People who train at home with dumbbells need one bench for presses, rows, curls and sit-ups. They rarely have room for more than one machine. The product is an adjustable multi-purpose weight bench with padded seat, back and head rest. The user changes its settings between sets, alone and without tools, and the back must not fall if it is knocked upward a little.

For sit-ups the bench must hold the user's feet. That foot hold must come off without tools when it isn't wanted. One person should be able to move the bench without carrying its whole weight. It stands indoors on floors that are seldom true, and meets sweat and daily use.

It sells in the lower-middle price range, so cost matters in every piece, but wobble would bring returns. The buyer finishes the assembly at home with hand tools.

The maker is a welded-tube furniture works. It buys tube in stock sections only, and its saws cut mitres of less than 60 degrees.

| Item | Target or limit |
|---|---|
| Yearly volume | 10,000 |
| Load without permanent set | 1,200 N on the seat and 800 N on the back together |
| Upward pull of the feet in a sit-up | 500 N |
| Back settings | flat, a decline of at least 15°, and at least three inclines, the steepest at least 70° |
| Seat settings | level within 5°, and raised at the front by at least 15° more |
| Height of pad surfaces, set flat | 400 to 550 mm |
| Floor space, set flat | at most 1,700 x 800 mm |
| Mass | at most 30 kg |
| Force to lift the back at its head end | at most 50 N |
| Floor error taken up at one corner | 10 mm |

## Design

## What loads the bench

The 800 N on the back is worst at the head end, 843 mm from the pivot. The 1,200 N on the seat is worst at its nose, about 410 mm the other way. The feet pull up with 500 N ahead of the frame. I size the back, the seat and the foot hold for these places, not for a user in the middle of the pads.

## A frame that falls away under the back

The back must go from a decline to nearly upright, so the frame has to leave room below it and still give a prop something to stand on.

One choice is a low, level beam with a tall pivot post. With the prop hinged 346 mm up the back, its hinge is 763 mm high at 78°. Over a beam 73 mm high, the prop would need about 680 mm. Folded, it would reach 1,026 mm from the pivot, far past the rails' ends at 775 mm.

I choose an arched spine of 80 x 40 x 2 steel tube with one bend. It slopes down at 21.5° to the rear and 38° to the front. The prop then needs only 431 mm. With all 2,000 N at the axle, the rear feet carry 804 N, and 804 x 767 / 5,760 mm³ gives 107 MPa.

A straight front bar would put the front feet behind the seat's nose. A bowed one brings them 67 mm ahead of it, 646 mm apart. The rear feet are 382 mm apart on a straight bar.

## One axle between the pads

Seat and back share a 16 mm axle in two 3 mm cheeks. The seat hub lies between the cheeks and a back hub outside each. The hubs are welded on top of the rails, so the axle runs between the pad ends, 42.5 mm below their surfaces. An axle through the rails' centrelines would drive the upright back more than 10 mm into the seat. The back pad's lower end is also raked by 20°, because a square end would touch the seat at 78°.

The price is a gap of about 70 mm between the pad surfaces when flat.

Six flanged nylon bushings line the hubs. The 141 mm axle is 0.9 mm longer than the stack across the back hubs, so the end bolts clamp their washers on the axle and leave the hubs free.

## Holding the back

A pin in a sector plate is compact, but at a 120 mm radius it would carry 800 x 843 / 120 = 5.6 kN, and its play would grow sevenfold at the head.

A prop standing in catches on the spine has a 198 mm lever when flat, its worst setting, so it carries 3.4 kN. Five catches give 0, 30, 45, 60 and 78°. Weight seats the prop's 20 mm foot behind a 15 mm wall, which should keep a small knock from freeing it.

For decline, the prop folds between the rails and a rubber bumper on it rests on the spine, at 19.7°.

The back rails are 20 x 40 x 2 tube. Their weakest loaded section is at the pad bolts 478 mm from the axle: 800 x 365 / 2 / 1,177 mm³ = 124 MPa. People will also sit on the head pad's end. A 120 kg user there brings the rails to 1,180 x 365 / 2 / 1,177 = 183 MPa. With a 1.5 mm wall and 955 mm³ it would be 225 MPa, almost yield.

## Two seat positions without a loose pin

A pull pin would work, but the user would have to hold the seat and find a hole. Instead, two 225 mm links hang from the seat rails and join at a sleeve in a closed slot through the frame's tie. At the slot's front end the seat is at 3°. Lifting the nose draws the sleeve back until it drops 21 mm into a notch, and the seat stays at 22°, nearly in line with the declined back.

With 1,200 N at the nose, the links carry 1,200 x 410 / 70 = 7.0 kN. Each 38 x 4 mm link takes 3.5 kN and would buckle at 8.3 kN.

The seat rails lie inside the links, so they are only 38.5 mm apart. With the pad bolts in them, 1,200 N halfway along the seat's side edge would pull the far bolts with 1,200 x 139 / 48.5 = 3.4 kN. I weld four 70 mm outriggers of the same tube to the rails' outer sides, tops level, and put the bolts there, 156.5 mm apart. The far bolts then take 1,200 x 69 / 177.5 = 0.47 kN, and each loaded outrigger sees 833 x 70 / 2,059 mm³ = 28 MPa at its root.

## A foot hold that lifts off

The arm's bracket drops two hooks over a stop bar on the front post, and one 8 mm ball detent pin goes through bracket and post 62 mm higher. Pin and hooks take the moment as a couple: 500 x 254 / 62 = 2.0 kN. That is about 20 MPa of shear at each side of the pin. Pulling the pin frees the arm.

## Moving and levelling

Two 45 mm wheels behind the rear bar stand 12.5 mm off the floor, so the bench rests only on its rubber feet. Lifting the front by its handle brings the wheels down after about 19° of tilt. Each foot screws out by up to 13 mm with its nut still full.

## Making 10,000 a year

Tube is sawn, bent, coped and drilled. Bend radii are at least three times the tube's depth, and the steepest mitre is 52°, on the tie. Cheeks, links and discs are blanked. Catches, saddle, forks and bracket are stamped and bent, with an inside radius of at least one thickness. Jigs hold the parts for MIG welding, the front bow, rear bar, prop and handle get vents, and powder coat follows. Foot posts and spacers close the front bow, so without its vent the air heated in the oven would blow out through weld pores and mar the coat. Spacer tubes welded through the rails and bow keep the bolts from crushing thin walls. The hubs are reamed after welding.

Plugs, bushings and wheels are injection moulded, so they need draft and even walls. Feet, caps and bumper are moulded rubber. Each pad is 15 mm plywood with moulded foam and a stapled vinyl cover. Bolts, nuts, washers, T-nuts, staples, foot studs and the detent pin are bought.

## Order of assembly

1. Weld and coat the frame, stabilizers, rails, prop and arm.
2. Press in bushings and plugs; fit feet, bumper and wheels.
3. Build the pads.
4. Bolt the front bow into its saddle and the rear stub into the spine.
5. Bolt pads, prop and links to their rails.
6. Line up the hubs, push the axle through and bolt its ends.
7. Join the links through the slot.
8. Fit the rollers, hook on the arm, pin it and level the feet.

## Check against the brief

- Volume: the processes suit 10,000 a year.
- Seat and back load: to be tested. The sums stay below the steel's 235 MPa yield, but welds and joints need a proof test.
- Sit-up pull: to be tested, with low stress in the pin.
- Back settings: met, with a 19.7° decline, flat, and four inclines up to 78°.
- Seat settings: met, 3° and 22°, a rise of 19°.
- Pad height: met, 474 mm at the back and about 496 mm at the seat's nose.
- Floor space: met, about 1,503 x 701 mm over rollers, wheels and foot posts.
- Mass: met, about 27 kg.
- Lifting force: to be tested; I estimate 34 N.
- Floor error: met, 13 mm.
- Home assembly: met, with hex keys and spanners.
- Changes without tools: met for back, seat and foot hold.
- Upward knock on the back: to be tested.
- Moving by one person: met, on two wheels with the front lifted.
- Price: not costed.
- Wobble and tipping: to be tested; the head pad's end overhangs the rear feet by 76 mm.
- Sweat and daily use: not shown; the finish needs a corrosion test, the welds and bushings a load-cycle test.
- Stock tube: the maker has yet to confirm the sections, above all the stub's 75 x 35 x 2.

Two weak spots remain. A 120 kg user who sits down hard on the head pad's end could still bend the back rails, because yield is only 235 / 183 = 1.28 times the stress of sitting still. The instructions must warn against it, but that isn't enough: before release the rails need a thicker wall or a deeper tube, sized for that impact. With the seat raised and the back in its top catch, the pads squeeze each other by an estimated 6 mm. The 6° lift that frees the prop squeezes them more, so a pad end must still be cut back.

design.py (build123d, millimetres) builds the pieces and their assembly, and ends with product, the parts list, where each made piece names the folder of its shop programs. Part 1 of 2:

FILE: design.py
"""Adjustable weight bench. x runs across it, +y to the head end; members lie along their own y."""
from math import acos, asin, atan2, cos, degrees, radians, sin, sqrt, tan

from build123d import *


# Stock tubes: width, height, wall, corner radius
MAIN, TIE, SQUARE = (80, 40, 2, 12), (40, 80, 2, 12), (50, 50, 2, 12)
RAIL, PROP, STUB = (20, 40, 2, 3.5), (40, 20, 1.5, 3), (75, 35, 2, 10)
FOOT_POST, HUB, ROLLER_TUBE, HANDLE = (55, 2), (25, 3), (25, 1.5), (16, 2)  # hub
STOP_BAR, SLEEVE, PROP_HINGE, PROP_FOOT = (16, 2.5), (16, 2.5), (20, 4.5), (20, 3)
PAD_SPACER, PAD_SPACER_HOLE, SPACER_HOLE = (12, 1.5), 12.2, 16.3  # spacers keep the bolts from crushing thin tube
SHEET, HEAVY_SHEET = 3, 4
M10_HOLE, PIVOT_HOLE, M8_HOLE, VENT = 11, 10.5, 9, 4
M10_WASHER, M8_WASHER = 2, 1.6
WELD_NUT_HOLE, WELD_NUT_PILOT = 12.5, 1.15  # for the pilot of a DIN 929 M10 nut
PLAY = 0.25

# Stabilizers
FRONT_Y, REAR_Y, BAR_Z = -410, 752, 53
REAR_TRACK, FOOT_POST_H, POST_COPE = 382, 80, 15
BOW_MIDDLE, BOW_R, BOW_ANGLE, BOW_LEG = 230, 150, 37.5, 147
DISC_D, DISC_RECESS, STICKER_D, STICKER_T = 50.6, 9, 48, 1
FOOT_D, FOOT_TOP_D, FOOT_H, FOOT_SOLE = 50, 43, 16, 6
STUD_L, STUD_HEAD_D, STUD_HEAD, STUD_RIM = 40, 35, 5, 2  # its wide head spreads the load over the sole
FORK_X, FORK_W, FORK_L, FORK_H, FORK_R, FORK_Z = 136, 30, 50, 36, 8, 40
WHEEL_D, WHEEL_W, WHEEL_HUB_D, WHEEL_BORE, WHEEL_WALL = 45, 20, 14, 8.4, 3
WHEEL_REACH, WHEEL_DROP = 33, 5

# Main frame
REAR_SLOPE, FRONT_SLOPE, SPINE_R = 21.5, 38, 170
SPINE_START, SPINE_SHORT = 32, 23  # its ends, from the middles of the stabilizers
SPINE_COPE, COPE_STEP = 36, 7
SIDE_BOLT_AT, TOP_BOLT_AT, STUB_START, STUB_END = 51, 67, 19, 95
SADDLE_L, SADDLE_W, SADDLE_DROP, SADDLE_PITCH = 140, 50.8, 19, 110
AXLE_Y, AXLE_Z, AXLE_D, AXLE_L, AXLE_HOLE = -15, 431, 16, 141, 16.3  # it lies between the pads, so that they fold without meeting
AXLE_THREAD, AXLE_DRILLED, AXLE_CHAMFER = 22, 27, 1
CHEEK_R, CHEEK_NECK, CHEEK_LAP = 16, 20, 6
CATCH_W, CATCH_L, CATCH_H, CATCH_WALL_H = 70, 31, 21, 15
POST_LEAN, POST_ON_SPINE, POST_L, POST_SINK = 15, 105, 194, 5
STOP_AT, PIN_AT, TETHER_AT, TETHER_SAG = 112, 174, 60, 40
STOP_L, STOP_HOLE, CAP_D, CAP_L, CAP_END, CAP_BORE = 106, 16.3, 22, 10, 2.5, 15
TIE_TOP, SLOT_W = 310, 16.6
HANDLE_Y, HANDLE_RISE, HANDLE_R, HANDLE_ANGLE = -414, 57, 48, 35

# Back, prop and seat
BACK_ANGLE, BACK_SETTINGS, BACK_LIFT, PROP_CLEAR = 50.5, (0, 30, 45, 60, 78), 6, 7  # lift and swing that free the prop
BACK_FORCED = 110  # beyond its lift the back meets the seat pad, whose foam cushions it up to here
RAIL_TAIL, HUB_BORE = 13, 20  # the hubs lie on the rails, this far from their ends
BACK_RAIL_L, BACK_HUB_L, BACK_BOLTS, HEAD_BOLTS = 775, 22.8, (85, 478), (690,)
PROP_AT, PROP_L, PROP_FOOT_L, PROP_COPE = 346, 431, 46, 5.5
BUMPER_AT, BUMPER_W, BUMPER_L, BUMPER_H = 125, 58, 40, 25  # in decline the back rests on it
BUMPER_ARCH, BUMPER_WEB, BUMPER_LIP, BUMPER_HOLE = 26, 6, 6, 5
SEAT_ANGLE, SEAT_RAISED = 3, 22
SEAT_RAIL_L, SEAT_HUB_L, SEAT_BOLTS = 360, 75, (82, 330)
OUTRIGGER_L, OUTRIGGER_BOLT = 70, 49  # they stand out from the seat rails and spread the pad bolts
LINK_AT, LINK_L, LINK_W, SLEEVE_L = 136, 225, 38, 63
SLOT_FRONT_Y, NOTCH_Y, KNEE_Z = -324, -262, 276
BUSH_FLANGE, BUSH_L, BUSH_BORE, BUSH_TIGHT = 2, 9, 16.4, 0.1

# Leg holder
BRACKET_W, BRACKET_R, BRACKET_TOP, BRACKET_BOTTOM = 81.4, 10, 81, -13
BRACKET_GAP = 1.5  # the web stays off the post, so that pin and hooks carry the load
ARM_AT, ARM_RISE, ARM_L, ROLLER_AT, ROLLER_HOLE = 50, 14, 247, 223, 25.5
ROLLER_D, ROLLER_WAIST, ROLLER_L, ROLLER_EDGE, ROLLER_BORE = 96, 86, 178, 10, 22
PIN_D, PIN_HOLE, PIN_L, PIN_HEAD_D, PIN_HEAD_L, PIN_EYE = 8, 8.3, 98, 12, 9, 3.5
PIN_GRIP, BALL_D, BALL_PROUD = 90, 3, 0.9  # a sprung ball stands out behind the far flange
RING_D, RING_WIRE = 24, 1.6

# Plugs
PLUG_HEAD, PLUG_WALL, PLUG_DEPTH, PLUG_RIB, PLUG_TIGHT = 2, 1.6, 12, 1.2, 0.3

# Pads
PAD_T, PAD_EDGE, CLOTH, WELT_R, WELT_H = 55, 12, 1, 6, 0.8
PAD_HEM = 2.5  # cloth can't be drawn over a square edge
BOARD_T, BOARD_INSET, TURN_UNDER, FOAM_DRAFT = 15, 2.5, 20, 1
STAPLE_W, STAPLE_L, STAPLE_T, STAPLE_INSET, STAPLE_PITCH, STAPLE_SLANT = 13, 10, 0.6, 11.5, 25, 45
TNUT_D, TNUT_L, TNUT_FLANGE_D, TNUT_FLANGE, TNUT_SEAT = 10, 11, 22, 1.5, 23
BACK_W, BACK_CORNER, BACK_HORN, HEAD_GAP = 300, 42, 23, 2
BACK_START, BACK_RAKE, SEAT_START = 35, 20, 20  # the back's lower end is raked, so that it clears the seat when upright
HEAD_AT, HEAD_R, HEAD_END, HEAD_CORNER, HEAD_FLAT = 632, 127, 843, 51, 57
SEAT_W, SEAT_FLARE, SEAT_CORNER, NOSE_AT = 297, 5.3, 30, 410
SEAT_BOARD_END = 425  # the board runs on into the rolled edge
BACK_SEAM, HEAD_SEAM, SEAT_SEAM = (71, 0), (109, -3.8), (65, 3.6)  # distance off the middle at the axle, and slant


def polar(length, angle):
    return Vector(length * cos(radians(angle)), length * sin(radians(angle)))


def bearing(a, b):
    return degrees(atan2(b.Y - a.Y, b.X - a.X))


def rearward(at, rise=0):
    """A member's frame at a point of the side view: y runs rearward and up."""
    return Pos(0, at.X, at.Y) * Rot(rise, 0, 0)


def forward(at, rise=0):
    return Pos(0, at.X, at.Y) * Rot(0, 0, 180) * Rot(rise, 0, 0)


def outward(x):
    """A frame x off the middle whose z points away from the middle."""
    return Pos(x, 0, 0) * Rot(0, 90 if x > 0 else -90, 0)


def link_top(seat_angle):
    return AXLE + Vector(-LINK_AT, -HUB_LIFT).rotate(Axis.Z, -seat_angle)


def prop_top(back_angle):
    return AXLE + Vector(PROP_AT, -HUB_LIFT).rotate(Axis.Z, back_angle)


def sleeve_at(seat_angle, y):
    top = link_top(seat_angle)
    return Vector(y, top.Y - sqrt(LINK_L**2 - (y - top.X) ** 2))


def prop_foot(back_angle):
    """How far up the rear slope the prop's foot meets the spine."""
    hinge = (prop_top(back_angle) - REAR).rotate(Axis.Z, REAR_SLOPE)
    return -hinge.X - sqrt(PROP_L**2 - (hinge.Y - FOOT_LIFT) ** 2)


def prop_angle(back_angle):
    """The angle between rails and prop, with the foot on the spine."""
    foot = REAR + Vector(-prop_foot(back_angle), FOOT_LIFT).rotate(Axis.Z, -REAR_SLOPE)
    return bearing(prop_top(back_angle), foot) - back_angle


# The side view, as points (y, z), and the frames that follow from it
SIDES = (-1, 1)
STANDING, HANGING = (Align.CENTER, Align.CENTER, Align.MIN), (Align.CENTER, Align.CENTER, Align.MAX)
ALONG = Plane(origin=(0, 0, 0), x_dir=(1, 0, 0), z_dir=(0, 1, 0))
AXLE, FRONT, REAR = Vector(AXLE_Y, AXLE_Z), Vector(FRONT_Y, BAR_Z), Vector(REAR_Y, BAR_Z)
HUB_LIFT = RAIL[1] / 2 + HUB[0] / 2
SPINE_BEND, BACK_TOP = REAR_SLOPE + FRONT_SLOPE, BACK_SETTINGS[-1] + BACK_LIFT
SPINE_REAR, SPINE_FRONT = ((REAR_Y - FRONT_Y) * sin(radians(a)) / sin(radians(SPINE_BEND)) - SPINE_R * tan(radians(SPINE_BEND / 2)) for a in (FRONT_SLOPE, REAR_SLOPE))
POST_FOOT = FRONT + Vector(POST_ON_SPINE, MAIN[1] / 2).rotate(Axis.Z, FRONT_SLOPE)
POST_FACE = POST_FOOT + polar(MAIN[1] / 2, POST_LEAN + 180)
POST_MITRE = FRONT_SLOPE - POST_LEAN
TIE_Z = TIE_TOP - TIE[1] / 2
TIE_FRONT = Vector(POST_FOOT.X - (TIE_Z - POST_FOOT.Y) * tan(radians(POST_LEAN)) + MAIN[1] / 2 / cos(radians(POST_LEAN)), TIE_Z)
TIE_L = POST_FOOT.X + (TIE_Z - POST_FOOT.Y) / tan(radians(FRONT_SLOPE)) - TIE_FRONT.X
SLOT = [sleeve_at(SEAT_ANGLE, SLOT_FRONT_Y), Vector(NOTCH_Y, KNEE_Z), sleeve_at(SEAT_RAISED, NOTCH_Y)]
SADDLE_TOP, SADDLE_HALF = SQUARE[1] / 2 + SHEET, SADDLE_W / 2 + SHEET
SADDLE_CORNER = FRONT + Vector(SADDLE_W / 2 - SQUARE[3], SQUARE[1] / 2 - SQUARE[3])
SPINE_COPES = [-(SADDLE_CORNER + polar(SQUARE[3] + SHEET - SPINE_COPE / 2, 45) - Vector(0, drop) - REAR).rotate(Axis.Z, REAR_SLOPE).rotate(Axis.X, 180) for drop in (0, COPE_STEP)]
HANDLE_FOOT = Vector(HANDLE_Y, BAR_Z + SADDLE_TOP)
HANDLE_KNEE = HANDLE_FOOT + Vector(HANDLE_R, HANDLE_RISE) + polar(HANDLE_R, 180 - HANDLE_ANGLE)
HANDLE_REACH = (POST_FACE - HANDLE_KNEE).dot(polar(1, POST_LEAN)) / sin(radians(HANDLE_ANGLE + POST_LEAN))
HANDLE_STOCK = HANDLE_REACH + HANDLE[0] / 2
HANDLE_FACE = (POST_FACE - HANDLE_FOOT).dot(polar(1, POST_LEAN)) / cos(radians(POST_LEAN))
STUB_LIFT = (MAIN[1] - STUB[1]) / 2 - MAIN[2]  # the top bolt draws the stub up against the spine's wall
STUB_GAP = (MAIN[0] - STUB[0]) / 2 - MAIN[2]
FOOT_LIFT = MAIN[1] / 2 + PROP_FOOT[0] / 2
BRACKET_WEB = MAIN[1] / 2 + BRACKET_GAP + HEAVY_SHEET
ARM_ROOT = POST_FOOT + Vector(-BRACKET_WEB, STOP_AT + ARM_AT).rotate(Axis.Z, POST_LEAN)
BOW_TIP = Vector(BOW_MIDDLE / 2, BOW_R) + polar(BOW_R, BOW_ANGLE - 90) + polar(BOW_LEG, BOW_ANGLE)
BACK_RAIL_X = MAIN[0] / 2 + SHEET + PLAY + BUSH_FLANGE + BACK_HUB_L / 2
SEAT_RAIL_X = SLEEVE_L / 2 - M10_WASHER - RAIL[0] / 2 - PLAY
OUTRIGGER_X = SEAT_RAIL_X + RAIL[0] / 2
PROP_HINGE_L = 2 * (BACK_RAIL_X - 2 * PLAY) - RAIL[0]
LINK_SPACER_L = 2 * SEAT_RAIL_X + RAIL[0]
ROLLER_X = SQUARE[0] / 2 + 1
ROLLER_TUBE_L = 2 * (ROLLER_X + ROLLER_L - PLUG_HEAD)
BOARD_TOP = CLOTH + BOARD_T
NOSE_R = PAD_T - BOARD_TOP
NOSE_ROOT = NOSE_AT - sqrt(NOSE_R**2 - BOARD_TOP**2)

ON_SLOPE, ON_POST = forward(REAR, REAR_SLOPE), rearward(POST_FOOT, 90 + POST_LEAN)
ON_FRONT, ON_REAR, ON_AXLE = forward(FRONT), rearward(REAR), rearward(AXLE)
ON_BACK, ON_SEAT = (frame * Pos(0, 0, -HUB_LIFT) for frame in (rearward(AXLE, BACK_ANGLE), forward(AXLE, SEAT_ANGLE)))
ON_ARM = forward(ARM_ROOT, ARM_RISE)
ON_PROP = ON_BACK * Pos(0, PROP_AT) * Rot(prop_angle(BACK_ANGLE), 0, 0)
STUD_IN_FOOT = Pos(0, 0, FOOT_SOLE)
BALL_IN_PIN = Vector(PIN_D / 2 + BALL_PROUD - BALL_D / 2, 0, -PIN_GRIP - BALL_D / 2)
ON_LINKS = rearward(link_top(SEAT_ANGLE), bearing(link_top(SEAT_ANGLE), SLOT[0]))

# Outlines of the stamped pieces, as rows (u, v, corner radius); a flange's u runs from the web's outer face
BEND_IN, BEND_OUT = REAR + polar(SPINE_REAR - CHEEK_LAP, 180 - REAR_SLOPE) - AXLE, FRONT + polar(SPINE_FRONT - CHEEK_LAP, FRONT_SLOPE) - AXLE
REAR_UP, FRONT_UP = polar(MAIN[1] / 2, 90 - REAR_SLOPE), polar(MAIN[1] / 2, 90 + FRONT_SLOPE)
CHEEK_THROAT = BEND_IN - REAR_UP + polar(CHEEK_LAP + (SPINE_R - MAIN[1] / 2) * tan(radians(SPINE_BEND / 2)), 180 - REAR_SLOPE)
CHEEK = [(p.X, p.Y, r) for p, r in ((Vector(CHEEK_R, -CHEEK_NECK), CHEEK_R), (Vector(CHEEK_R, CHEEK_R), CHEEK_R - 1), (Vector(-CHEEK_R, CHEEK_R), CHEEK_R - 1),
                                    (Vector(-CHEEK_R, -CHEEK_NECK), CHEEK_R), (BEND_OUT + FRONT_UP, 6), (BEND_OUT - FRONT_UP, 3),
                                    (CHEEK_THROAT, SPINE_R - MAIN[1] / 2), (BEND_IN - REAR_UP, 3), (BEND_IN + REAR_UP, 6))]
CATCH_EAR = [(0, 0, 0), (CATCH_L, 0, 0), (CATCH_L, 5, 3), (CATCH_L - 12, CATCH_H, 18), (0, CATCH_H, 0)]
FORK_EAR = [(0, -FORK_H / 2, 0), (FORK_L, -FORK_H / 2, FORK_R), (FORK_L, FORK_H / 2, FORK_R), (0, FORK_H / 2, 0)]
SADDLE_LEG = [(0, -SADDLE_L / 2, 0), (SADDLE_TOP + SADDLE_DROP, -SADDLE_L / 2, 4), (SADDLE_TOP + SADDLE_DROP, SADDLE_L / 2, 4), (0, SADDLE_L / 2, 0)]
HOOK_R, HOOK_TOP = STOP_BAR[0] / 2 + PLAY, STOP_BAR[0] / 2 + 3 * PLAY
BRACKET_FLANGE = [(0, BRACKET_BOTTOM, 0), (BRACKET_WEB - HOOK_R, BRACKET_BOTTOM, 0), (BRACKET_WEB - HOOK_R, HOOK_TOP, HOOK_R - 0.2), (BRACKET_WEB + HOOK_R, HOOK_TOP, HOOK_R - 0.2),
                  (BRACKET_WEB + HOOK_R, -8, 3), (BRACKET_WEB + 27, -8, 4), (BRACKET_WEB + 13, BRACKET_TOP, 8), (0, BRACKET_TOP, 0)]


def rounded(rows):
    with BuildSketch(mode=Mode.PRIVATE) as outline:
        Polygon(*[row[:2] for row in rows], align=None)
        for u, v, radius in rows:
            if radius:
                fillet(outline.vertices().sort_by_distance((u, v))[0], radius)
    return outline.sketch


def box_section(w, h, wall, r):
    with BuildSketch(mode=Mode.PRIVATE) as section:
        RectangleRounded(w, h, r)
        RectangleRounded(w - 2 * wall, h - 2 * wall, r - wall, mode=Mode.SUBTRACT)
    return section.sketch


def round_section(d, wall):
    with BuildSketch(mode=Mode.PRIVATE) as section:
        Circle(d / 2)
        Circle(d / 2 - wall, mode=Mode.SUBTRACT)
    return section.sketch


def slant(y, angle):
    """A saw cut through the axis at y, leaning toward +y as z rises."""
    return Plane(origin=(0, y, 0), x_dir=(1, 0, 0), z_dir=(0, cos(radians(angle)), -sin(radians(angle))))


def cross_holes(d, *places):
    """Holes along x through the piece being built, at places (y, z)."""
    with Locations(*[(0, y, z) for y, z in places]):
        Cylinder(d / 2, 200, rotation=(0, 90, 0), mode=Mode.SUBTRACT)


def cut_tube(stock, length):
    with BuildPart() as tube:
        extrude(round_section(*stock), length / 2, both=True)
    return tube.part


def channel(width, thickness, radius, flange):
    """A bent U: the web's outer face is y = 0, the flanges point to +y, the bends run along z."""
    with BuildPart() as part:
        with BuildSketch():
            add(rounded([(-width / 2, 0, radius + thickness), (width / 2, 0, radius + thickness), (width / 2, 99, 0), (-width / 2, 99, 0)]))
            half = width / 2 - thickness
            add(rounded([(-half, thickness, radius), (half, thickness, radius), (half, 99, 0), (-half, 99, 0)]), mode=Mode.SUBTRACT)
        extrude(amount=99, both=True)
        with BuildSketch(Plane.YZ):
            add(rounded(flange))
        extrude(amount=width, both=True, mode=Mode.INTERSECT)
    return part.part


# Main frame

def make_spine():
    with BuildPart() as spine:
        with BuildLine(Plane.YZ) as path:
            rear = Line((SPINE_START, 0), (SPINE_REAR, 0))
            bend = JernArc(rear @ 1, rear % 1, SPINE_R, -SPINE_BEND)
            PolarLine(bend @ 1, SPINE_FRONT - SPINE_SHORT, -SPINE_BEND)
        with BuildSketch(ALONG.offset(SPINE_START)):
            add(box_section(*MAIN))
        sweep(path=path.line)
        cross_holes(SPINE_COPE, *[(p.X, p.Y) for p in SPINE_COPES])  # fishmouth for the saddle's corner, with a weld gap under 1
        cross_holes(M10_HOLE, (SIDE_BOLT_AT, STUB_LIFT))
        with Locations((0, TOP_BOLT_AT, MAIN[1] / 2)):
            Hole(M10_HOLE / 2, 2 * MAIN[2])
    return spine.part


def make_cheek():
    with BuildPart() as cheek:
        with BuildSketch():
            add(rounded(CHEEK))
            Circle(AXLE_HOLE / 2, mode=Mode.SUBTRACT)
        extrude(amount=SHEET)
    return cheek.part


CATCH_DIP = [(-CATCH_W / 2 + 2 * HEAVY_SHEET + 1, CATCH_H + 9, 0), (-CATCH_W / 2 + 2 * HEAVY_SHEET + 1, CATCH_WALL_H, 3),
             (CATCH_W / 2 - 2 * HEAVY_SHEET - 1, CATCH_WALL_H, 3), (CATCH_W / 2 - 2 * HEAVY_SHEET - 1, CATCH_H + 9, 0)]


def make_catch():
    with BuildPart() as catch:
        add(channel(CATCH_W, HEAVY_SHEET, HEAVY_SHEET, CATCH_EAR))
        with BuildSketch(Plane.XZ):  # the wall is low between the ears, so that the folded prop clears it
            add(rounded(CATCH_DIP))
        extrude(amount=-HEAVY_SHEET, mode=Mode.SUBTRACT)
    return catch.part


def make_saddle():
    with BuildPart() as saddle:
        add(channel(2 * SADDLE_HALF, SHEET, SQUARE[3], SADDLE_LEG))
        cross_holes(M10_HOLE, *[(SADDLE_TOP, s * SADDLE_PITCH / 2) for s in SIDES])
    return saddle.part


def make_post():
    with BuildPart() as post:
        with BuildSketch(ALONG.offset(POST_L)):
            add(box_section(*MAIN))
        extrude(amount=-POST_L - MAIN[1])
        split(bisect_by=slant(0, -POST_MITRE).offset(-POST_SINK))
        with BuildSketch(Plane.XY.rotated((POST_MITRE, 0, 0))):  # cope for the spine
            RectangleRounded(MAIN[0], MAIN[1], MAIN[3], align=(Align.CENTER, Align.MAX))
        extrude(amount=MAIN[1], both=True, mode=Mode.SUBTRACT)
        cross_holes(STOP_HOLE, (STOP_AT, 0))
        cross_holes(PIN_HOLE, (PIN_AT, 0))
        with Locations(Pos(0, TETHER_AT) * outward(MAIN[0] / 2)):
            Hole(VENT / 2, 2 * MAIN[2])  # pilot for the tether's screw
    return post.part


def make_tie():
    with BuildPart() as tie:
        with BuildSketch(ALONG.offset(-TIE[1])):
            add(box_section(*TIE))
        extrude(amount=TIE_L + 2 * TIE[1])
        split(bisect_by=slant(0, -POST_LEAN))
        split(bisect_by=slant(TIE_L, 90 - FRONT_SLOPE), keep=Keep.BOTTOM)
        with BuildSketch(Plane.YZ):  # the seat's slot and notch
            for a, b in zip(SLOT, SLOT[1:]):
                with Locations((a + b) / 2 - TIE_FRONT):
                    SlotCenterToCenter((b - a).length, SLOT_W, rotation=bearing(a, b))
        extrude(amount=TIE[0], both=True, mode=Mode.SUBTRACT)
    return tie.part


def make_handle():
    with BuildPart() as handle:
        with BuildLine(Plane.YZ) as path:
            rise = Line((0, 0), (0, HANDLE_RISE))
            bend = JernArc(rise @ 1, rise % 1, HANDLE_R, -HANDLE_ANGLE)
            PolarLine(bend @ 1, HANDLE_STOCK, 90 - HANDLE_ANGLE)
        sweep(round_section(*HANDLE), path.line)
        split(bisect_by=slant(HANDLE_FACE, -POST_LEAN), keep=Keep.BOTTOM)
        with Locations(Pos(0, HANDLE[0] / 2, HANDLE[0]) * Rot(-90, 0, 0)):
            Hole(VENT / 2, HANDLE[0] / 2)
    return handle.part


def make_stop_bar():
    return cut_tube(STOP_BAR, STOP_L)


def make_stop_cap():
    with BuildPart() as cap:
        Cylinder(CAP_D / 2, CAP_L, align=HANGING)
        fillet(cap.edges().group_by(Axis.Z)[-1], 2)
        with Locations(Pos(0, 0, -CAP_L) * Rot(180, 0, 0)):
            CounterSinkHole(CAP_BORE / 2, STOP_BAR[0] / 2 + 0.5, CAP_L - CAP_END, 90)
    return cap.part

# Stabilizers

def make_front_bow():
    with BuildPart() as bow:
        with BuildLine() as path:
            middle = Line((0, 0), (BOW_MIDDLE / 2, 0))
            bend = JernArc(middle @ 1, middle % 1, BOW_R, BOW_ANGLE)
            PolarLine(bend @ 1, BOW_LEG - POST_COPE, BOW_ANGLE)
        with BuildSketch(Plane.YZ):
            add(box_section(*SQUARE))
        sweep(path=path.line)
        with Locations(BOW_TIP):
            Hole(FOOT_POST[0] / 2)
        with Locations(Pos(SADDLE_PITCH / 2, 0) * Rot(90, 0, 0)):
            Hole(SPACER_HOLE / 2)
        mirror(about=Plane.YZ)
        with Locations(Pos(0, 0, -SQUARE[1] / 2) * Rot(180, 0, 0)):
            Hole(VENT / 2, 2 * SQUARE[2])
    return bow.part


def make_bow_spacer():
    return cut_tube(SLEEVE, SQUARE[0])

def make_rear_bar():
    with BuildPart() as bar:
        with BuildSketch(Plane.YZ):
            add(box_section(*SQUARE))
        extrude(amount=REAR_TRACK / 2 - POST_COPE, both=True)
        with GridLocations(REAR_TRACK, 0, 2, 1):
            Hole(FOOT_POST[0] / 2)
        with Locations(Pos(0, 0, -SQUARE[1] / 2) * Rot(180, 0, 0)):
            Hole(VENT / 2, 2 * SQUARE[2])
    return bar.part


def make_stub():
    with BuildPart() as stub:
        with BuildSketch(ALONG.shift_origin((0, 0, STUB_LIFT)).offset(STUB_START)):
            add(box_section(*STUB))
        extrude(amount=STUB_END - STUB_START)
        with BuildSketch(Plane.YZ):  # cope for the rear bar
            RectangleRounded(SQUARE[0], SQUARE[1], SQUARE[3], rotation=-REAR_SLOPE)
        extrude(amount=STUB[0], both=True, mode=Mode.SUBTRACT)
        cross_holes(WELD_NUT_HOLE, (SIDE_BOLT_AT, STUB_LIFT))
        with Locations((0, TOP_BOLT_AT, STUB_LIFT + STUB[1] / 2)):
            Hole(WELD_NUT_HOLE / 2, 2 * STUB[2])
    return stub.part


def make_foot_post():
    return cut_tube(FOOT_POST, FOOT_POST_H)


def make_post_disc():
    with BuildPart() as disc:
        with BuildSketch():
            Circle(DISC_D / 2)
            Circle(WELD_NUT_HOLE / 2, mode=Mode.SUBTRACT)
        extrude(amount=SHEET)
    return disc.part


def make_sticker():
    with BuildPart() as sticker:
        with BuildSketch():
            Circle(STICKER_D / 2)
        extrude(amount=STICKER_T)
    return sticker.part


def make_foot():
    with BuildPart() as foot:
        Cone(FOOT_D / 2, FOOT_TOP_D / 2, FOOT_H, align=STANDING)
        fillet(foot.edges().group_by(Axis.Z)[-1], 1.5)
        with Locations(STUD_IN_FOOT):
            add(make_foot_stud(), mode=Mode.SUBTRACT)
    return foot.part


def make_wheel_fork():
    with BuildPart() as fork:
        add(channel(FORK_W, SHEET, SHEET, FORK_EAR))
        cross_holes(M8_HOLE, (WHEEL_REACH, -WHEEL_DROP))
    return fork.part


def make_wheel():
    rim, hub = WHEEL_D / 2, WHEEL_HUB_D / 2
    side, end, web = WHEEL_W / 2, FORK_W / 2 - SHEET - 0.5, 0.35 * WHEEL_WALL
    with BuildPart() as wheel:
        with BuildSketch(Plane.XZ):
            add(rounded([(WHEEL_BORE / 2, 0, 0), (rim, 0, 0), (rim - 0.2, side, 1.5), (rim - WHEEL_WALL + 0.2, side, 0.5), (rim - WHEEL_WALL, web, 1),
                         (hub + 0.2, web, 1), (hub, end, 0.5), (WHEEL_BORE / 2 + 0.1, end, 0)]))
        revolve()
        mirror(about=Plane.XY)
    return wheel.part


# Seat frame, back rails, prop and links

def rail(length, pivot_at, pad_bolts=()):
    with BuildPart() as part:
        with BuildSketch(ALONG.offset(-RAIL_TAIL)):
            add(box_section(*RAIL))
        extrude(amount=length + RAIL_TAIL)
        cross_holes(SPACER_HOLE, (pivot_at, 0))
        if pad_bolts:
            with Locations(*[(0, y) for y in pad_bolts]):
                Hole(PAD_SPACER_HOLE / 2)
    return part.part


def make_seat_rail():
    return rail(SEAT_RAIL_L, LINK_AT)


def make_outrigger():
    with BuildPart() as outrigger:
        with BuildSketch(ALONG):
            add(box_section(*RAIL))
        extrude(amount=OUTRIGGER_L)
        with Locations((0, OUTRIGGER_BOLT)):
            Hole(PAD_SPACER_HOLE / 2)
    return outrigger.part


def make_back_rail():
    return rail(BACK_RAIL_L, PROP_AT, BACK_BOLTS + HEAD_BOLTS)


def make_pad_spacer():
    return cut_tube(PAD_SPACER, RAIL[1])


def make_prop_spacer():
    return cut_tube(SLEEVE, RAIL[0])


def make_link_spacer():
    return cut_tube(SLEEVE, LINK_SPACER_L)


def hub(length):
    with BuildPart() as part:
        Cylinder(HUB[0] / 2, length)
        Hole(HUB_BORE / 2)  # reamed after welding
    return part.part


def make_seat_hub():
    return hub(SEAT_HUB_L)


def make_back_hub():
    return hub(BACK_HUB_L)


def make_bushing():
    seat, bore, rim = HUB_BORE / 2 + BUSH_TIGHT, BUSH_BORE / 2, HUB[0] / 2
    with BuildPart() as bushing:
        with BuildSketch(Plane.XZ):
            Polygon((bore + 0.5, BUSH_FLANGE), (bore, BUSH_FLANGE - 0.5), (bore, 0), (bore + 0.1, -BUSH_L), (seat - 0.5, -BUSH_L), (seat, 1.5 - BUSH_L), (seat, 0),
                    (rim, 0), (rim, BUSH_FLANGE), align=None)
        revolve()
    return bushing.part


def make_axle():
    with BuildPart() as axle:
        Cylinder(AXLE_D / 2, AXLE_L)
        chamfer(axle.edges().filter_by(GeomType.CIRCLE), AXLE_CHAMFER)
        with Locations(*[Rot(90 - 90 * s, 0, 0) * Pos(0, 0, AXLE_L / 2) for s in SIDES]):
            Hole(5, AXLE_THREAD)  # M10
            Hole(4.25, AXLE_DRILLED)
    return axle.part


def make_prop():
    with BuildPart() as prop:
        with BuildSketch(ALONG.offset(PROP_COPE)):
            add(box_section(*PROP))
        extrude(amount=PROP_L - 2 * PROP_COPE)
        cross_holes(PROP_HINGE[0], (0, 0))
        cross_holes(PROP_FOOT[0], (PROP_L, 0))
        with Locations(Pos(0, BUMPER_AT, -PROP[1] / 2) * Rot(180, 0, 0)):
            Hole(VENT / 2, 2 * PROP[2])  # vent, and pilot for the bumper's screw
    return prop.part


def make_bumper():
    """Its lips straddle the prop; its two legs stand on the stiff edges of the spine."""
    side, lip, arch = BUMPER_W / 2, PROP[0] / 2 + PLAY, BUMPER_ARCH / 2
    half = [(lip, 0, 1), (lip, BUMPER_LIP, 1), (lip + BUMPER_LIP, BUMPER_LIP, 2), (side, 0, 0), (side, -BUMPER_H, 1), (arch, -BUMPER_H, 1), (arch - 2, -BUMPER_WEB, 4)]
    with BuildPart() as bumper:
        with BuildSketch(Plane.XZ):
            add(rounded(half + [(-u, v, r) for u, v, r in reversed(half)]))
        extrude(amount=BUMPER_L / 2, both=True)
        Hole(BUMPER_HOLE / 2)
    return bumper.part


def make_prop_hinge():
    return cut_tube(PROP_HINGE, PROP_HINGE_L)


def make_prop_foot():
    return cut_tube(PROP_FOOT, PROP_FOOT_L)


def make_seat_link():
    with BuildPart() as link:
        with BuildSketch():
            SlotCenterToCenter(LINK_L, LINK_W)
            with GridLocations(LINK_L, 0, 2, 1):
                Circle(PIVOT_HOLE / 2, mode=Mode.SUBTRACT)
        extrude(amount=HEAVY_SHEET)
    return link.part


def make_sleeve():
    return cut_tube(SLEEVE, SLEEVE_L)


# Leg holder

def make_bracket():
    with BuildPart() as bracket:
        add(channel(BRACKET_W + 2 * HEAVY_SHEET, HEAVY_SHEET, BRACKET_R, BRACKET_FLANGE))
        cross_holes(PIN_HOLE, (BRACKET_WEB, PIN_AT - STOP_AT))
    return bracket.part


def make_arm():  # the tip is open, and lies behind the rollers' foam
    with BuildPart() as arm:
        with BuildSketch(ALONG.offset(ARM_L)):
            add(box_section(*SQUARE))
        extrude(amount=-ARM_L - SQUARE[1])
        split(bisect_by=slant(0, ARM_RISE + POST_LEAN))
        cross_holes(ROLLER_HOLE, (ROLLER_AT, 0))
    return arm.part


def make_roller_tube():
    return cut_tube(ROLLER_TUBE, ROLLER_TUBE_L)


def make_roller():
    bore, rim, end = ROLLER_BORE / 2, ROLLER_D / 2, ROLLER_L / 2
    with BuildPart() as roller:
        with BuildSketch(Plane.XZ):
            with BuildLine():
                Polyline((rim, ROLLER_EDGE - end), (rim - ROLLER_EDGE, -end), (bore, -end), (bore, end), (rim - ROLLER_EDGE, end), (rim, end - ROLLER_EDGE))
                ThreePointArc((rim, end - ROLLER_EDGE), (ROLLER_WAIST / 2, 0), (rim, ROLLER_EDGE - end))
            make_face()
        revolve()
    return roller.part


# Tube plugs: a head the size of the tube, and a hollow shank with crush ribs

def plug(w, h, wall, r, ribs, head=PLUG_HEAD):
    def outline(inset):
        with BuildSketch(mode=Mode.PRIVATE) as sketch:
            Circle(r - inset) if w == 2 * r else RectangleRounded(w - 2 * inset, h - 2 * inset, max(r - inset, 0.5))
        return sketch.sketch

    with BuildPart() as part:
        roots = outline(wall + PLUG_RIB - PLUG_TIGHT).wire()
        with Locations(*[roots @ (k / ribs) for k in range(ribs)]):
            Cone(PLUG_RIB / 2, PLUG_RIB, PLUG_DEPTH - 1, align=HANGING)
        extrude(outline(wall + 0.3), -PLUG_DEPTH, taper=1)
        extrude(outline(0), head)
        fillet(part.edges().group_by(Axis.Z)[-1], 1)
        extrude(outline(wall + 0.3 + PLUG_WALL + 0.2), -PLUG_DEPTH, taper=-1, mode=Mode.SUBTRACT)
        fillet(part.faces().filter_by(Plane.XY).sort_by_distance((0, 0, 0))[0].edges(), 0.4)
    return part.part


def make_post_plug():
    return plug(*MAIN, ribs=16, head=3)


def make_rail_plug():
    return plug(*RAIL, ribs=10)


def make_prop_plug():
    return plug(PROP_FOOT[0], PROP_FOOT[0], PROP_FOOT[1], PROP_FOOT[0] / 2, ribs=8)


def make_roller_plug():
    return plug(ROLLER_TUBE[0], ROLLER_TUBE[0], ROLLER_TUBE[1], ROLLER_TUBE[0] / 2, ribs=8)


# Pads: y runs from the axle, z = 0 lies on the rails; every layer is the outer shape less an inset

def back_outline(inset, start=BACK_START):
    with BuildSketch(mode=Mode.PRIVATE) as outline:
        with Locations((0, start + inset)):
            Rectangle(BACK_W - 2 * inset, HEAD_AT - start, align=(Align.CENTER, Align.MIN))
        fillet(outline.vertices().group_by(Axis.Y)[0], BACK_CORNER - inset)
        horn_x, hollow = BACK_W / 2 - BACK_HORN, HEAD_R + HEAD_GAP
        horn = Vector(horn_x, -sqrt((hollow + BACK_HORN) ** 2 - horn_x**2))
        with Locations((0, HEAD_AT)):
            Circle(hollow + inset, mode=Mode.SUBTRACT)
            Polygon((0, 0), (-horn.X, horn.Y), (-BACK_W, horn.Y), (-BACK_W, BACK_W), (BACK_W, BACK_W), (BACK_W, horn.Y), horn, align=None, mode=Mode.SUBTRACT)
            with Locations(*[(s * horn.X, horn.Y) for s in SIDES]):
                Circle(BACK_HORN - inset)
    return outline.sketch


def head_outline(inset):
    corner = Vector(HEAD_FLAT / 2, HEAD_END - HEAD_CORNER - HEAD_AT)
    flank = bearing(Vector(), corner) - degrees(acos((HEAD_R - HEAD_CORNER) / corner.length))
    with BuildSketch(mode=Mode.PRIVATE) as outline:
        with BuildLine():
            chin = CenterArc((0, HEAD_AT), HEAD_R - inset, 180 - flank, 180 + 2 * flank)
            right = CenterArc((corner.X, HEAD_AT + corner.Y), HEAD_CORNER - inset, flank, 90 - flank)
            left = CenterArc((-corner.X, HEAD_AT + corner.Y), HEAD_CORNER - inset, 90, 90 - flank)
            for a, b in ((chin, right), (right, left), (left, chin)):
                Line(a @ 1, b @ 0)
        make_face()
    return outline.sketch


def seat_outline(inset, end=NOSE_ROOT, corner=0):
    def half(y):
        return SEAT_W / 2 + (y - SEAT_START) * tan(radians(SEAT_FLARE)) - inset / cos(radians(SEAT_FLARE))

    rear, front = SEAT_START + inset, end - inset
    return rounded([(-half(rear), rear, SEAT_CORNER - inset), (half(rear), rear, SEAT_CORNER - inset), (half(front), front, corner), (-half(front), front, corner)])


def seat_board_outline(inset):
    return seat_outline(inset, SEAT_BOARD_END + inset, PAD_HEM)


def back_pad(inset, floor=None, draft=0):
    floor = inset if floor is None else floor
    with BuildPart() as pad:
        for z in (floor, PAD_T - inset):
            with BuildSketch(Plane.XY.offset(z)):
                add(back_outline(inset + (z - floor) * tan(radians(draft)), BACK_START + (z - BOARD_TOP) * tan(radians(BACK_RAKE))))
        loft(ruled=True)
        fillet(pad.faces().sort_by(Axis.Z)[-1].edges(), PAD_EDGE - inset)
    return pad.part


def head_pad(inset, floor=None, draft=0):
    floor = inset if floor is None else floor
    with BuildPart() as pad:
        with BuildSketch(Plane.XY.offset(floor)):
            add(head_outline(inset))
        extrude(amount=PAD_T - inset - floor, taper=draft)
        fillet(pad.faces().sort_by(Axis.Z)[-1].edges(), PAD_EDGE - inset)
    return pad.part


def seat_pad(inset, floor=None, draft=0):
    floor = inset if floor is None else floor
    with BuildPart() as pad:
        with BuildSketch(Plane.YZ):
            with Locations((0, floor)):
                Rectangle(NOSE_AT, PAD_T - inset - floor, align=Align.MIN)
            with Locations((NOSE_AT, BOARD_TOP)):
                Circle(NOSE_R - inset)
        extrude(amount=SEAT_W, both=True)
        with BuildSketch(Plane.XY.offset(BOARD_TOP)):
            add(seat_outline(inset, NOSE_AT + 2 * NOSE_R))
        extrude(amount=PAD_T, both=True, taper=draft, mode=Mode.INTERSECT)
    return pad.part


def sharp_edges(solid):
    def angle(edge):
        a, b = (face.normal_at(edge @ 0.5) for face in solid.faces() if edge in face.edges())
        return a.get_angle(b)

    return solid.edges().filter_by(lambda edge: angle(edge) > 30)


def seamed(pad, seam, inset):
    """The pad with its lower or square edges eased, and a welt along each of its two seams."""
    cut = section(pad(WELT_R - WELT_H), Plane(Pos(seam[0], 0) * Rot(0, 0, -seam[1]) * Plane.YZ.location))
    path = Wire(cut.edges().filter_by(Axis.Z, reverse=True).filter_by(lambda edge: edge.bounding_box().max.Z > PAD_T - WELT_R))
    with BuildPart() as welt:
        with BuildSketch(Plane(path @ 0, z_dir=path % 0)):
            Circle(WELT_R - inset)
        sweep(path=path)
        with Locations(path @ 0, path @ 1):
            Sphere(WELT_R - inset)
    with BuildPart() as part:
        add(pad(inset))
        if hollow := sharp_edges(part.part).filter_by(Edge.is_interior):
            fillet(hollow, PAD_HEM + inset)
        fillet(sharp_edges(part.part), PAD_HEM - inset)
        add([welt.part, welt.part.mirror(Plane.YZ)])
    return part.part


def cover(pad, seam, outline):
    with BuildPart() as part:
        add(seamed(pad, seam, 0))
        add(seamed(pad, seam, CLOTH), mode=Mode.SUBTRACT)
        extrude(outline(TURN_UNDER), CLOTH, dir=(0, 0, 1), mode=Mode.SUBTRACT)
        split(bisect_by=Plane.XY)
    return part.part


def bolt_places(x, rows):
    return [(s * x, y) for y in rows for s in SIDES]


def board(outline, places):
    with BuildPart() as part:
        with BuildSketch(Plane.XY.offset(CLOTH)):
            add(outline(BOARD_INSET))
        extrude(amount=BOARD_T)
        with Locations(*[(x, y, BOARD_TOP) for x, y in places]):
            CounterBoreHole(TNUT_D / 2, TNUT_SEAT / 2, TNUT_FLANGE)
    return part.part


def backing(outline, places):
    with BuildPart() as part:
        with BuildSketch():
            add(outline(TURN_UNDER + 0.5))
            with Locations(*places):
                Circle(TNUT_D / 2, mode=Mode.SUBTRACT)
        extrude(amount=CLOTH)
    return part.part


def staple_places(outline, rail_x):
    """A row with both legs in the cover's turned edge, but for where the rails clamp it."""
    edge = outline(STAPLE_INSET).wire()
    count = round(edge.length / STAPLE_PITCH)
    spots = [(edge @ (k / count), edge % (k / count)) for k in range(count)]
    return [Pos(at) * Rot(0, 0, bearing(Vector(), way) + STAPLE_SLANT) for at, way in spots if abs(abs(at.X) - rail_x) > RAIL[0] / 2 + STAPLE_W / 2]


BACK_HOLES, HEAD_HOLES, SEAT_HOLES = bolt_places(BACK_RAIL_X, BACK_BOLTS), bolt_places(BACK_RAIL_X, HEAD_BOLTS), bolt_places(OUTRIGGER_X + OUTRIGGER_BOLT, SEAT_BOLTS)


def make_back_board():
    return board(back_outline, BACK_HOLES)


def make_head_board():
    return board(head_outline, HEAD_HOLES)


def make_seat_board():
    return board(seat_board_outline, SEAT_HOLES)


def make_back_foam():
    return back_pad(CLOTH, BOARD_TOP, FOAM_DRAFT)


def make_head_foam():
    return head_pad(CLOTH, BOARD_TOP, FOAM_DRAFT)


def make_seat_foam():
    with BuildPart() as foam:
        add(seat_pad(CLOTH, BOARD_TOP, FOAM_DRAFT))
        with Locations((0, 0, CLOTH)):  # the roll wraps the board's front edge
            Box(2 * SEAT_W, 2 * SEAT_BOARD_END, BOARD_T, align=STANDING, mode=Mode.SUBTRACT)
    return foam.part


def make_back_cover():
    return cover(back_pad, BACK_SEAM, back_outline)


def make_head_cover():
    return cover(head_pad, HEAD_SEAM, head_outline)


def make_seat_cover():
    return cover(seat_pad, SEAT_SEAM, seat_outline)


def make_nose_panel():  # the underside of the seat's rolled edge is a panel that is sewn on
    with BuildPart() as panel:
        add(seamed(seat_pad, SEAT_SEAM, 0))
        add(seamed(seat_pad, SEAT_SEAM, CLOTH), mode=Mode.SUBTRACT)
        split(bisect_by=Plane.XY, keep=Keep.BOTTOM)
    return panel.part


def make_back_backing():
    return backing(back_outline, BACK_HOLES)


def make_head_backing():
    return backing(head_outline, HEAD_HOLES)


def make_seat_backing():
    return backing(seat_outline, SEAT_HOLES)


# Bought parts

def make_bolt(d, length):
    """ISO 7380 button head."""
    rim, high, key = 0.875 * d, 0.55 * d, {8: 5, 10: 6}[d]
    with BuildPart() as bolt:
        with BuildSketch(Plane.XZ):
            with BuildLine():
                Polyline((0.35 * d, high), (0, high), (0, -length), (d / 2 - 0.6, -length), (d / 2, 0.6 - length), (d / 2, 0), (rim, 0), (rim, 0.08 * d))
                RadiusArc((0.35 * d, high), (rim, 0.08 * d), d)
            make_face()
        revolve()
        with BuildSketch(Plane.XY.offset(high)):
            RegularPolygon(key / 2, 6, major_radius=False)
        extrude(amount=-0.3 * d, mode=Mode.SUBTRACT)
    return bolt.part


def make_prop_bolt():
    with BuildPart() as bolt:
        Cylinder(8, 10, align=STANDING)
        with BuildSketch(Plane.XY.offset(10)):
            RegularPolygon(4, 6, major_radius=False)
        extrude(amount=-5, mode=Mode.SUBTRACT)
        Cylinder(5, 150, align=HANGING)
    return bolt.part


def make_washer(bore, outside, thickness):
    with BuildPart() as washer:
        extrude(round_section(outside, (outside - bore) / 2), thickness)
    return washer.part


def make_nut(d, flats, high, collar=0, pilot=0):  # without chamfers, or a weld nut's projections
    with BuildPart() as nut:
        with BuildSketch():
            RegularPolygon(flats / 2, 6, major_radius=False)
        extrude(amount=high)
        if collar:
            with Locations((0, 0, high + collar / 2)):
                Cone(0.47 * flats, 0.4 * flats, collar)
        if pilot:
            Cylinder(WELD_NUT_HOLE / 2 - 0.05, pilot, align=HANGING)
        Hole(d / 2)
    return nut.part


def make_foot_stud():  # DIN 15237 M10, without the lugs under its head
    with BuildPart() as stud:
        with BuildSketch(Plane.XZ):
            Polygon((0, 0), (STUD_HEAD_D / 2, 0), (STUD_HEAD_D / 2, STUD_RIM), (5, STUD_HEAD), (5, STUD_L), (0, STUD_L), align=None)
        revolve()
    return stud.part

def make_pull_pin():  # a ball detent pin, without its spring
    shank, head = PIN_D / 2, PIN_HEAD_D / 2
    with BuildPart() as pin:
        with BuildSketch(Plane.XZ):
            Polygon((0, -PIN_L), (shank - 1, -PIN_L), (shank, 2 - PIN_L), (shank, 0), (head, 0), (head, PIN_HEAD_L - 1), (head - 1, PIN_HEAD_L), (0, PIN_HEAD_L), align=None)
        revolve()
        with Locations(Pos(0, 0, PIN_HEAD_L / 2) * Rot(90, 0, 0)):
            Hole(PIN_EYE / 2)
        with Locations(Pos(shank, 0, BALL_IN_PIN.Z) * Rot(0, 90, 0)):
            Hole(BALL_D / 2 + 0.05, BALL_D + 0.2)
    return pin.part


def make_pin_ball():
    with BuildPart() as ball:
        Sphere(BALL_D / 2)
    return ball.part


def make_t_nut():  # without the four prongs that bite into the board
    with BuildPart() as nut:
        extrude(round_section(TNUT_FLANGE_D, TNUT_FLANGE_D / 2 - 4), -TNUT_FLANGE)
        extrude(round_section(TNUT_D, TNUT_D / 2 - 4), -TNUT_FLANGE - TNUT_L)
    return nut.part


def make_staple():
    with BuildPart() as staple:
        with BuildSketch(Plane.XZ):
            with Locations((0, -STAPLE_T)):
                Rectangle(STAPLE_W, STAPLE_T + STAPLE_L, align=(Align.CENTER, Align.MIN))
            Rectangle(STAPLE_W - 2 * STAPLE_T, STAPLE_L, align=(Align.CENTER, Align.MIN), mode=Mode.SUBTRACT)
        extrude(amount=0.5, both=True)
    return staple.part


def make_ring():
    with BuildPart() as ring:
        Torus(RING_D / 2, RING_WIRE / 2)
    return ring.part

def make_tapping_screw():
    with BuildPart() as screw:
        with BuildSketch(Plane.XZ):
            Polygon((0, 4), (0, -13), (0.5, -13), (2.4, -9.2), (2.4, 0), (4.55, 0), (4.55, 2.3), (3, 4), align=None)
        revolve()
    return screw.part


if __name__ == "__main__":
    across, over = Rot(0, 90, 0), Rot(180, 0, 0)
    feet = [Pos(s * x, y) for x, y in ((BOW_TIP.X, FRONT_Y - BOW_TIP.Y), (REAR_TRACK / 2, REAR_Y)) for s in SIDES]
    post_top, disc_z = BAR_Z + FOOT_POST_H / 2, BAR_Z - FOOT_POST_H / 2 + DISC_RECESS
    forks = [Pos(s * FORK_X, REAR_Y + SQUARE[0] / 2, FORK_Z) for s in SIDES]
    wheels = [fork * Pos(0, WHEEL_REACH, -WHEEL_DROP) for fork in forks]
    saddle_bolts = [ON_FRONT * Pos(s * SADDLE_PITCH / 2, 0) * Rot(0, 0, 90) for s in SIDES]
    stub_bolts = [*[ON_SLOPE * Pos(0, SIDE_BOLT_AT, STUB_LIFT) * outward(s * MAIN[0] / 2) for s in SIDES], ON_SLOPE * Pos(0, TOP_BOLT_AT, MAIN[1] / 2)]
    stub_nuts = [p * over * Pos(0, 0, MAIN[2] + gap + STUB[2]) for p, gap in zip(stub_bolts, (STUB_GAP, STUB_GAP, 0))]
    on_stops, on_pin = ON_POST * Pos(0, STOP_AT), ON_POST * Pos(0, PIN_AT) * outward(BRACKET_W / 2 + HEAVY_SHEET)
    on_rollers, on_hinge = rearward(ARM_ROOT + polar(ROLLER_AT, 180 - ARM_RISE)), ON_BACK * Pos(0, PROP_AT)
    on_link_top, on_sleeve = rearward(link_top(SEAT_ANGLE)), rearward(SLOT[0])
    on_ring = Pos(on_pin.position + Vector(PIN_HEAD_L / 2, 0, (PIN_EYE - RING_WIRE) / 3 - RING_D / 2)) * across
    on_tether = ON_POST * Pos(0, TETHER_AT) * outward(MAIN[0] / 2)
    back_pads, seat_pads = ON_BACK * Pos(0, 0, RAIL[1] / 2), ON_SEAT * Pos(0, 0, RAIL[1] / 2)
    pad_bolts = [back_pads * Pos(p) for p in BACK_HOLES + HEAD_HOLES] + [seat_pads * Pos(p) for p in SEAT_HOLES]
    staples = {pad: [on * p for p in staple_places(outline, x)] for pad, on, outline, x in (
        ("Back", back_pads, back_outline, BACK_RAIL_X), ("Head", back_pads, head_outline, BACK_RAIL_X), ("Seat", seat_pads, seat_outline, SEAT_RAIL_X))}
    on_bumper, pin_frame = ON_PROP * Pos(0, BUMPER_AT, -PROP[1] / 2), Pos(on_pin.position) * across
    rails = [(on * Pos(s * x, 0), length) for on, x, length in ((ON_BACK, BACK_RAIL_X, BACK_RAIL_L), (ON_SEAT, -SEAT_RAIL_X, SEAT_RAIL_L)) for s in SIDES]
    outriggers = [ON_SEAT * Pos(s * OUTRIGGER_X, y) * Rot(0, 0, -90 * s) for y in SEAT_BOLTS for s in SIDES]
    link_x, rail_face = SLEEVE_L / 2 + HEAVY_SHEET, BACK_RAIL_X + RAIL[0] / 2
    washer10, washer8 = make_washer(10.5, 20, M10_WASHER), make_washer(8.4, 16, M8_WASHER)
    nut10, nut8, short_bolt, staple = make_nut(10, 16, 8.4, 3), make_nut(8, 13, 6.8, 2.4), make_bolt(10, 20), make_staple()

    def copies(piece, places):
        return [place * piece for place in places]

    assembly = Compound(children=[
        ON_SLOPE * make_spine(),  # Spine-1
        *copies(make_cheek(), [Plane.YZ.location * Pos(AXLE_Y, AXLE_Z, x) for x in (-MAIN[0] / 2 - SHEET, MAIN[0] / 2)]),  # Cheek
        *copies(make_catch(), [ON_SLOPE * Pos(0, prop_foot(a) - PROP_FOOT[0] / 2 - HEAVY_SHEET, MAIN[1] / 2) for a in BACK_SETTINGS]),  # Catch
        ON_FRONT * Pos(0, 0, SADDLE_TOP) * Rot(-90, 90, 0) * make_saddle(),  # Saddle-1
        ON_POST * make_post(),  # Post-1
        rearward(TIE_FRONT) * make_tie(),  # Tie-1
        rearward(HANDLE_FOOT) * make_handle(),  # Handle-1
        on_stops * across * make_stop_bar(),  # Stop bar-1
        *copies(make_stop_cap(), [on_stops * outward(s * (STOP_L / 2 + CAP_END)) for s in SIDES]),  # Stop cap
        ON_POST * Pos(0, POST_L) * Rot(-90, 0, 0) * make_post_plug(),  # Post plug-1
        on_tether * make_tapping_screw(),  # Tether screw-1
        ON_FRONT * make_front_bow(),  # Front bow-1
        *copies(make_bow_spacer(), [p * across for p in saddle_bolts]),  # Bow spacer
        ON_REAR * make_rear_bar(),  # Rear bar-1
        ON_SLOPE * make_stub(),  # Stub-1
        *copies(make_foot_post(), [p * Pos(0, 0, BAR_Z) for p in feet]),  # Foot post
        *copies(make_post_disc(), [p * Pos(0, 0, z) for z in (disc_z, post_top - SHEET) for p in feet]),  # Post disc
        *copies(make_nut(10, 17, 8, pilot=WELD_NUT_PILOT), [p * Pos(0, 0, disc_z + SHEET) for p in feet] + stub_nuts),  # Weld nut
        *copies(make_sticker(), [p * Pos(0, 0, post_top) for p in feet]),  # Sticker
        *copies(make_foot(), feet),  # Foot
        *copies(make_foot_stud(), [p * STUD_IN_FOOT for p in feet]),  # Foot stud
        *copies(make_wheel_fork(), forks),  # Wheel fork
        *copies(make_wheel(), [p * across for p in wheels]),  # Wheel
        *copies(washer8, [p * outward(s * FORK_W / 2) for p in wheels for s in SIDES]),  # Wheel washer
        *copies(make_bolt(8, 45), [p * outward(s * (FORK_W / 2 + M8_WASHER)) for p, s in zip(wheels, SIDES)]),  # Wheel bolt
        *copies(nut8, [p * outward(-s * (FORK_W / 2 + M8_WASHER)) for p, s in zip(wheels, SIDES)]),  # Wheel nut
        *copies(washer10, [p * outward(s * SADDLE_HALF) for s in SIDES for p in saddle_bolts]),  # Saddle washer
        *copies(make_bolt(10, 75), [p * outward(SADDLE_HALF + M10_WASHER) for p in saddle_bolts]),  # Saddle bolt
        *copies(nut10, [p * outward(-SADDLE_HALF - M10_WASHER) for p in saddle_bolts]),  # Saddle nut
        *copies(washer10, stub_bolts),  # Stub washer
        *copies(short_bolt, [p * Pos(0, 0, M10_WASHER) for p in stub_bolts]),  # Stub bolt
        ON_AXLE * across * make_axle(),  # Axle-1
        *copies(make_washer(10.5, 25, M10_WASHER), [ON_AXLE * outward(s * AXLE_L / 2) for s in SIDES]),  # Axle washer
        *copies(short_bolt, [ON_AXLE * outward(s * (AXLE_L / 2 + M10_WASHER)) for s in SIDES]),  # Axle bolt
        *copies(make_back_rail(), [ON_BACK * Pos(s * BACK_RAIL_X, 0) for s in SIDES]),  # Back rail
        *copies(make_back_hub(), [ON_AXLE * outward(s * BACK_RAIL_X) for s in SIDES]),  # Back hub
        *copies(make_seat_rail(), [ON_SEAT * Pos(-s * SEAT_RAIL_X, 0) for s in SIDES]),  # Seat rail
        *copies(make_outrigger(), outriggers),  # Outrigger
        *copies(make_pad_spacer(), [p * Pos(0, 0, -RAIL[1] / 2) for p in pad_bolts]),  # Pad spacer
        *copies(make_prop_spacer(), [on_hinge * outward(s * BACK_RAIL_X) for s in SIDES]),  # Prop spacer
        on_link_top * across * make_link_spacer(),  # Link spacer-1
        ON_AXLE * across * make_seat_hub(),  # Seat hub-1
        *copies(make_bushing(), [ON_AXLE * Pos(x, 0) * outward(s * long / 2) for x, long in ((-BACK_RAIL_X, BACK_HUB_L), (BACK_RAIL_X, BACK_HUB_L), (0, SEAT_HUB_L)) for s in SIDES]),  # Bushing
        *copies(make_rail_plug(), [on * Pos(0, length) * Rot(-90, 0, 0) for on, length in rails] + [on * Pos(0, -RAIL_TAIL) * Rot(90, 0, 0) for on, _ in rails] + [on * Pos(0, OUTRIGGER_L) * Rot(-90, 0, 0) for on in outriggers]),  # Rail plug
        ON_PROP * make_prop(),  # Prop-1
        ON_PROP * across * make_prop_hinge(),  # Prop hinge-1
        ON_PROP * Pos(0, PROP_L) * across * make_prop_foot(),  # Prop foot-1
        *copies(make_prop_plug(), [ON_PROP * Pos(0, PROP_L) * outward(s * PROP_FOOT_L / 2) for s in SIDES]),  # Prop plug
        on_bumper * make_bumper(),  # Bumper-1
        on_bumper * Pos(0, 0, -BUMPER_WEB) * over * make_tapping_screw(),  # Bumper screw-1
        *copies(washer10, [on_hinge * outward(s * rail_face) for s in SIDES]),  # Prop washer
        on_hinge * outward(rail_face + M10_WASHER) * make_prop_bolt(),  # Prop bolt-1
        on_hinge * outward(-rail_face - M10_WASHER) * nut10,  # Prop nut-1
        *copies(make_seat_link(), [ON_LINKS * Pos(x, LINK_L / 2) * Plane.YZ.location for x in (-link_x, SLEEVE_L / 2)]),  # Seat link
        on_sleeve * across * make_sleeve(),  # Sleeve-1
        *copies(washer10, [on * outward(s * x) for on, x in ((on_link_top, LINK_SPACER_L / 2), (on_link_top, link_x), (on_sleeve, link_x)) for s in SIDES]),  # Link washer
        *copies(make_bolt(10, 90), [on * outward(link_x + M10_WASHER) for on in (on_link_top, on_sleeve)]),  # Link bolt
        *copies(nut10, [on * outward(-link_x - M10_WASHER) for on in (on_link_top, on_sleeve)]),  # Link nut
        on_stops * Pos(0, 0, BRACKET_WEB) * Rot(-90, 0, 0) * make_bracket(),  # Bracket-1
        ON_ARM * make_arm(),  # Arm-1
        on_rollers * across * make_roller_tube(),  # Roller tube-1
        *copies(make_roller(), [on_rollers * outward(s * (ROLLER_X + ROLLER_L / 2)) for s in SIDES]),  # Roller
        *copies(make_roller_plug(), [on_rollers * outward(s * ROLLER_TUBE_L / 2) for s in SIDES]),  # Roller plug
        pin_frame * make_pull_pin(),  # Pull pin-1
        pin_frame * Pos(BALL_IN_PIN) * make_pin_ball(),  # Pin ball-1
        on_ring * make_ring(),  # Pin ring-1
        back_pads * make_back_board(),  # Back board-1
        back_pads * make_back_foam(),  # Back foam-1
        back_pads * make_back_cover(),  # Back cover-1

        back_pads * make_back_backing(),  # Back backing-1
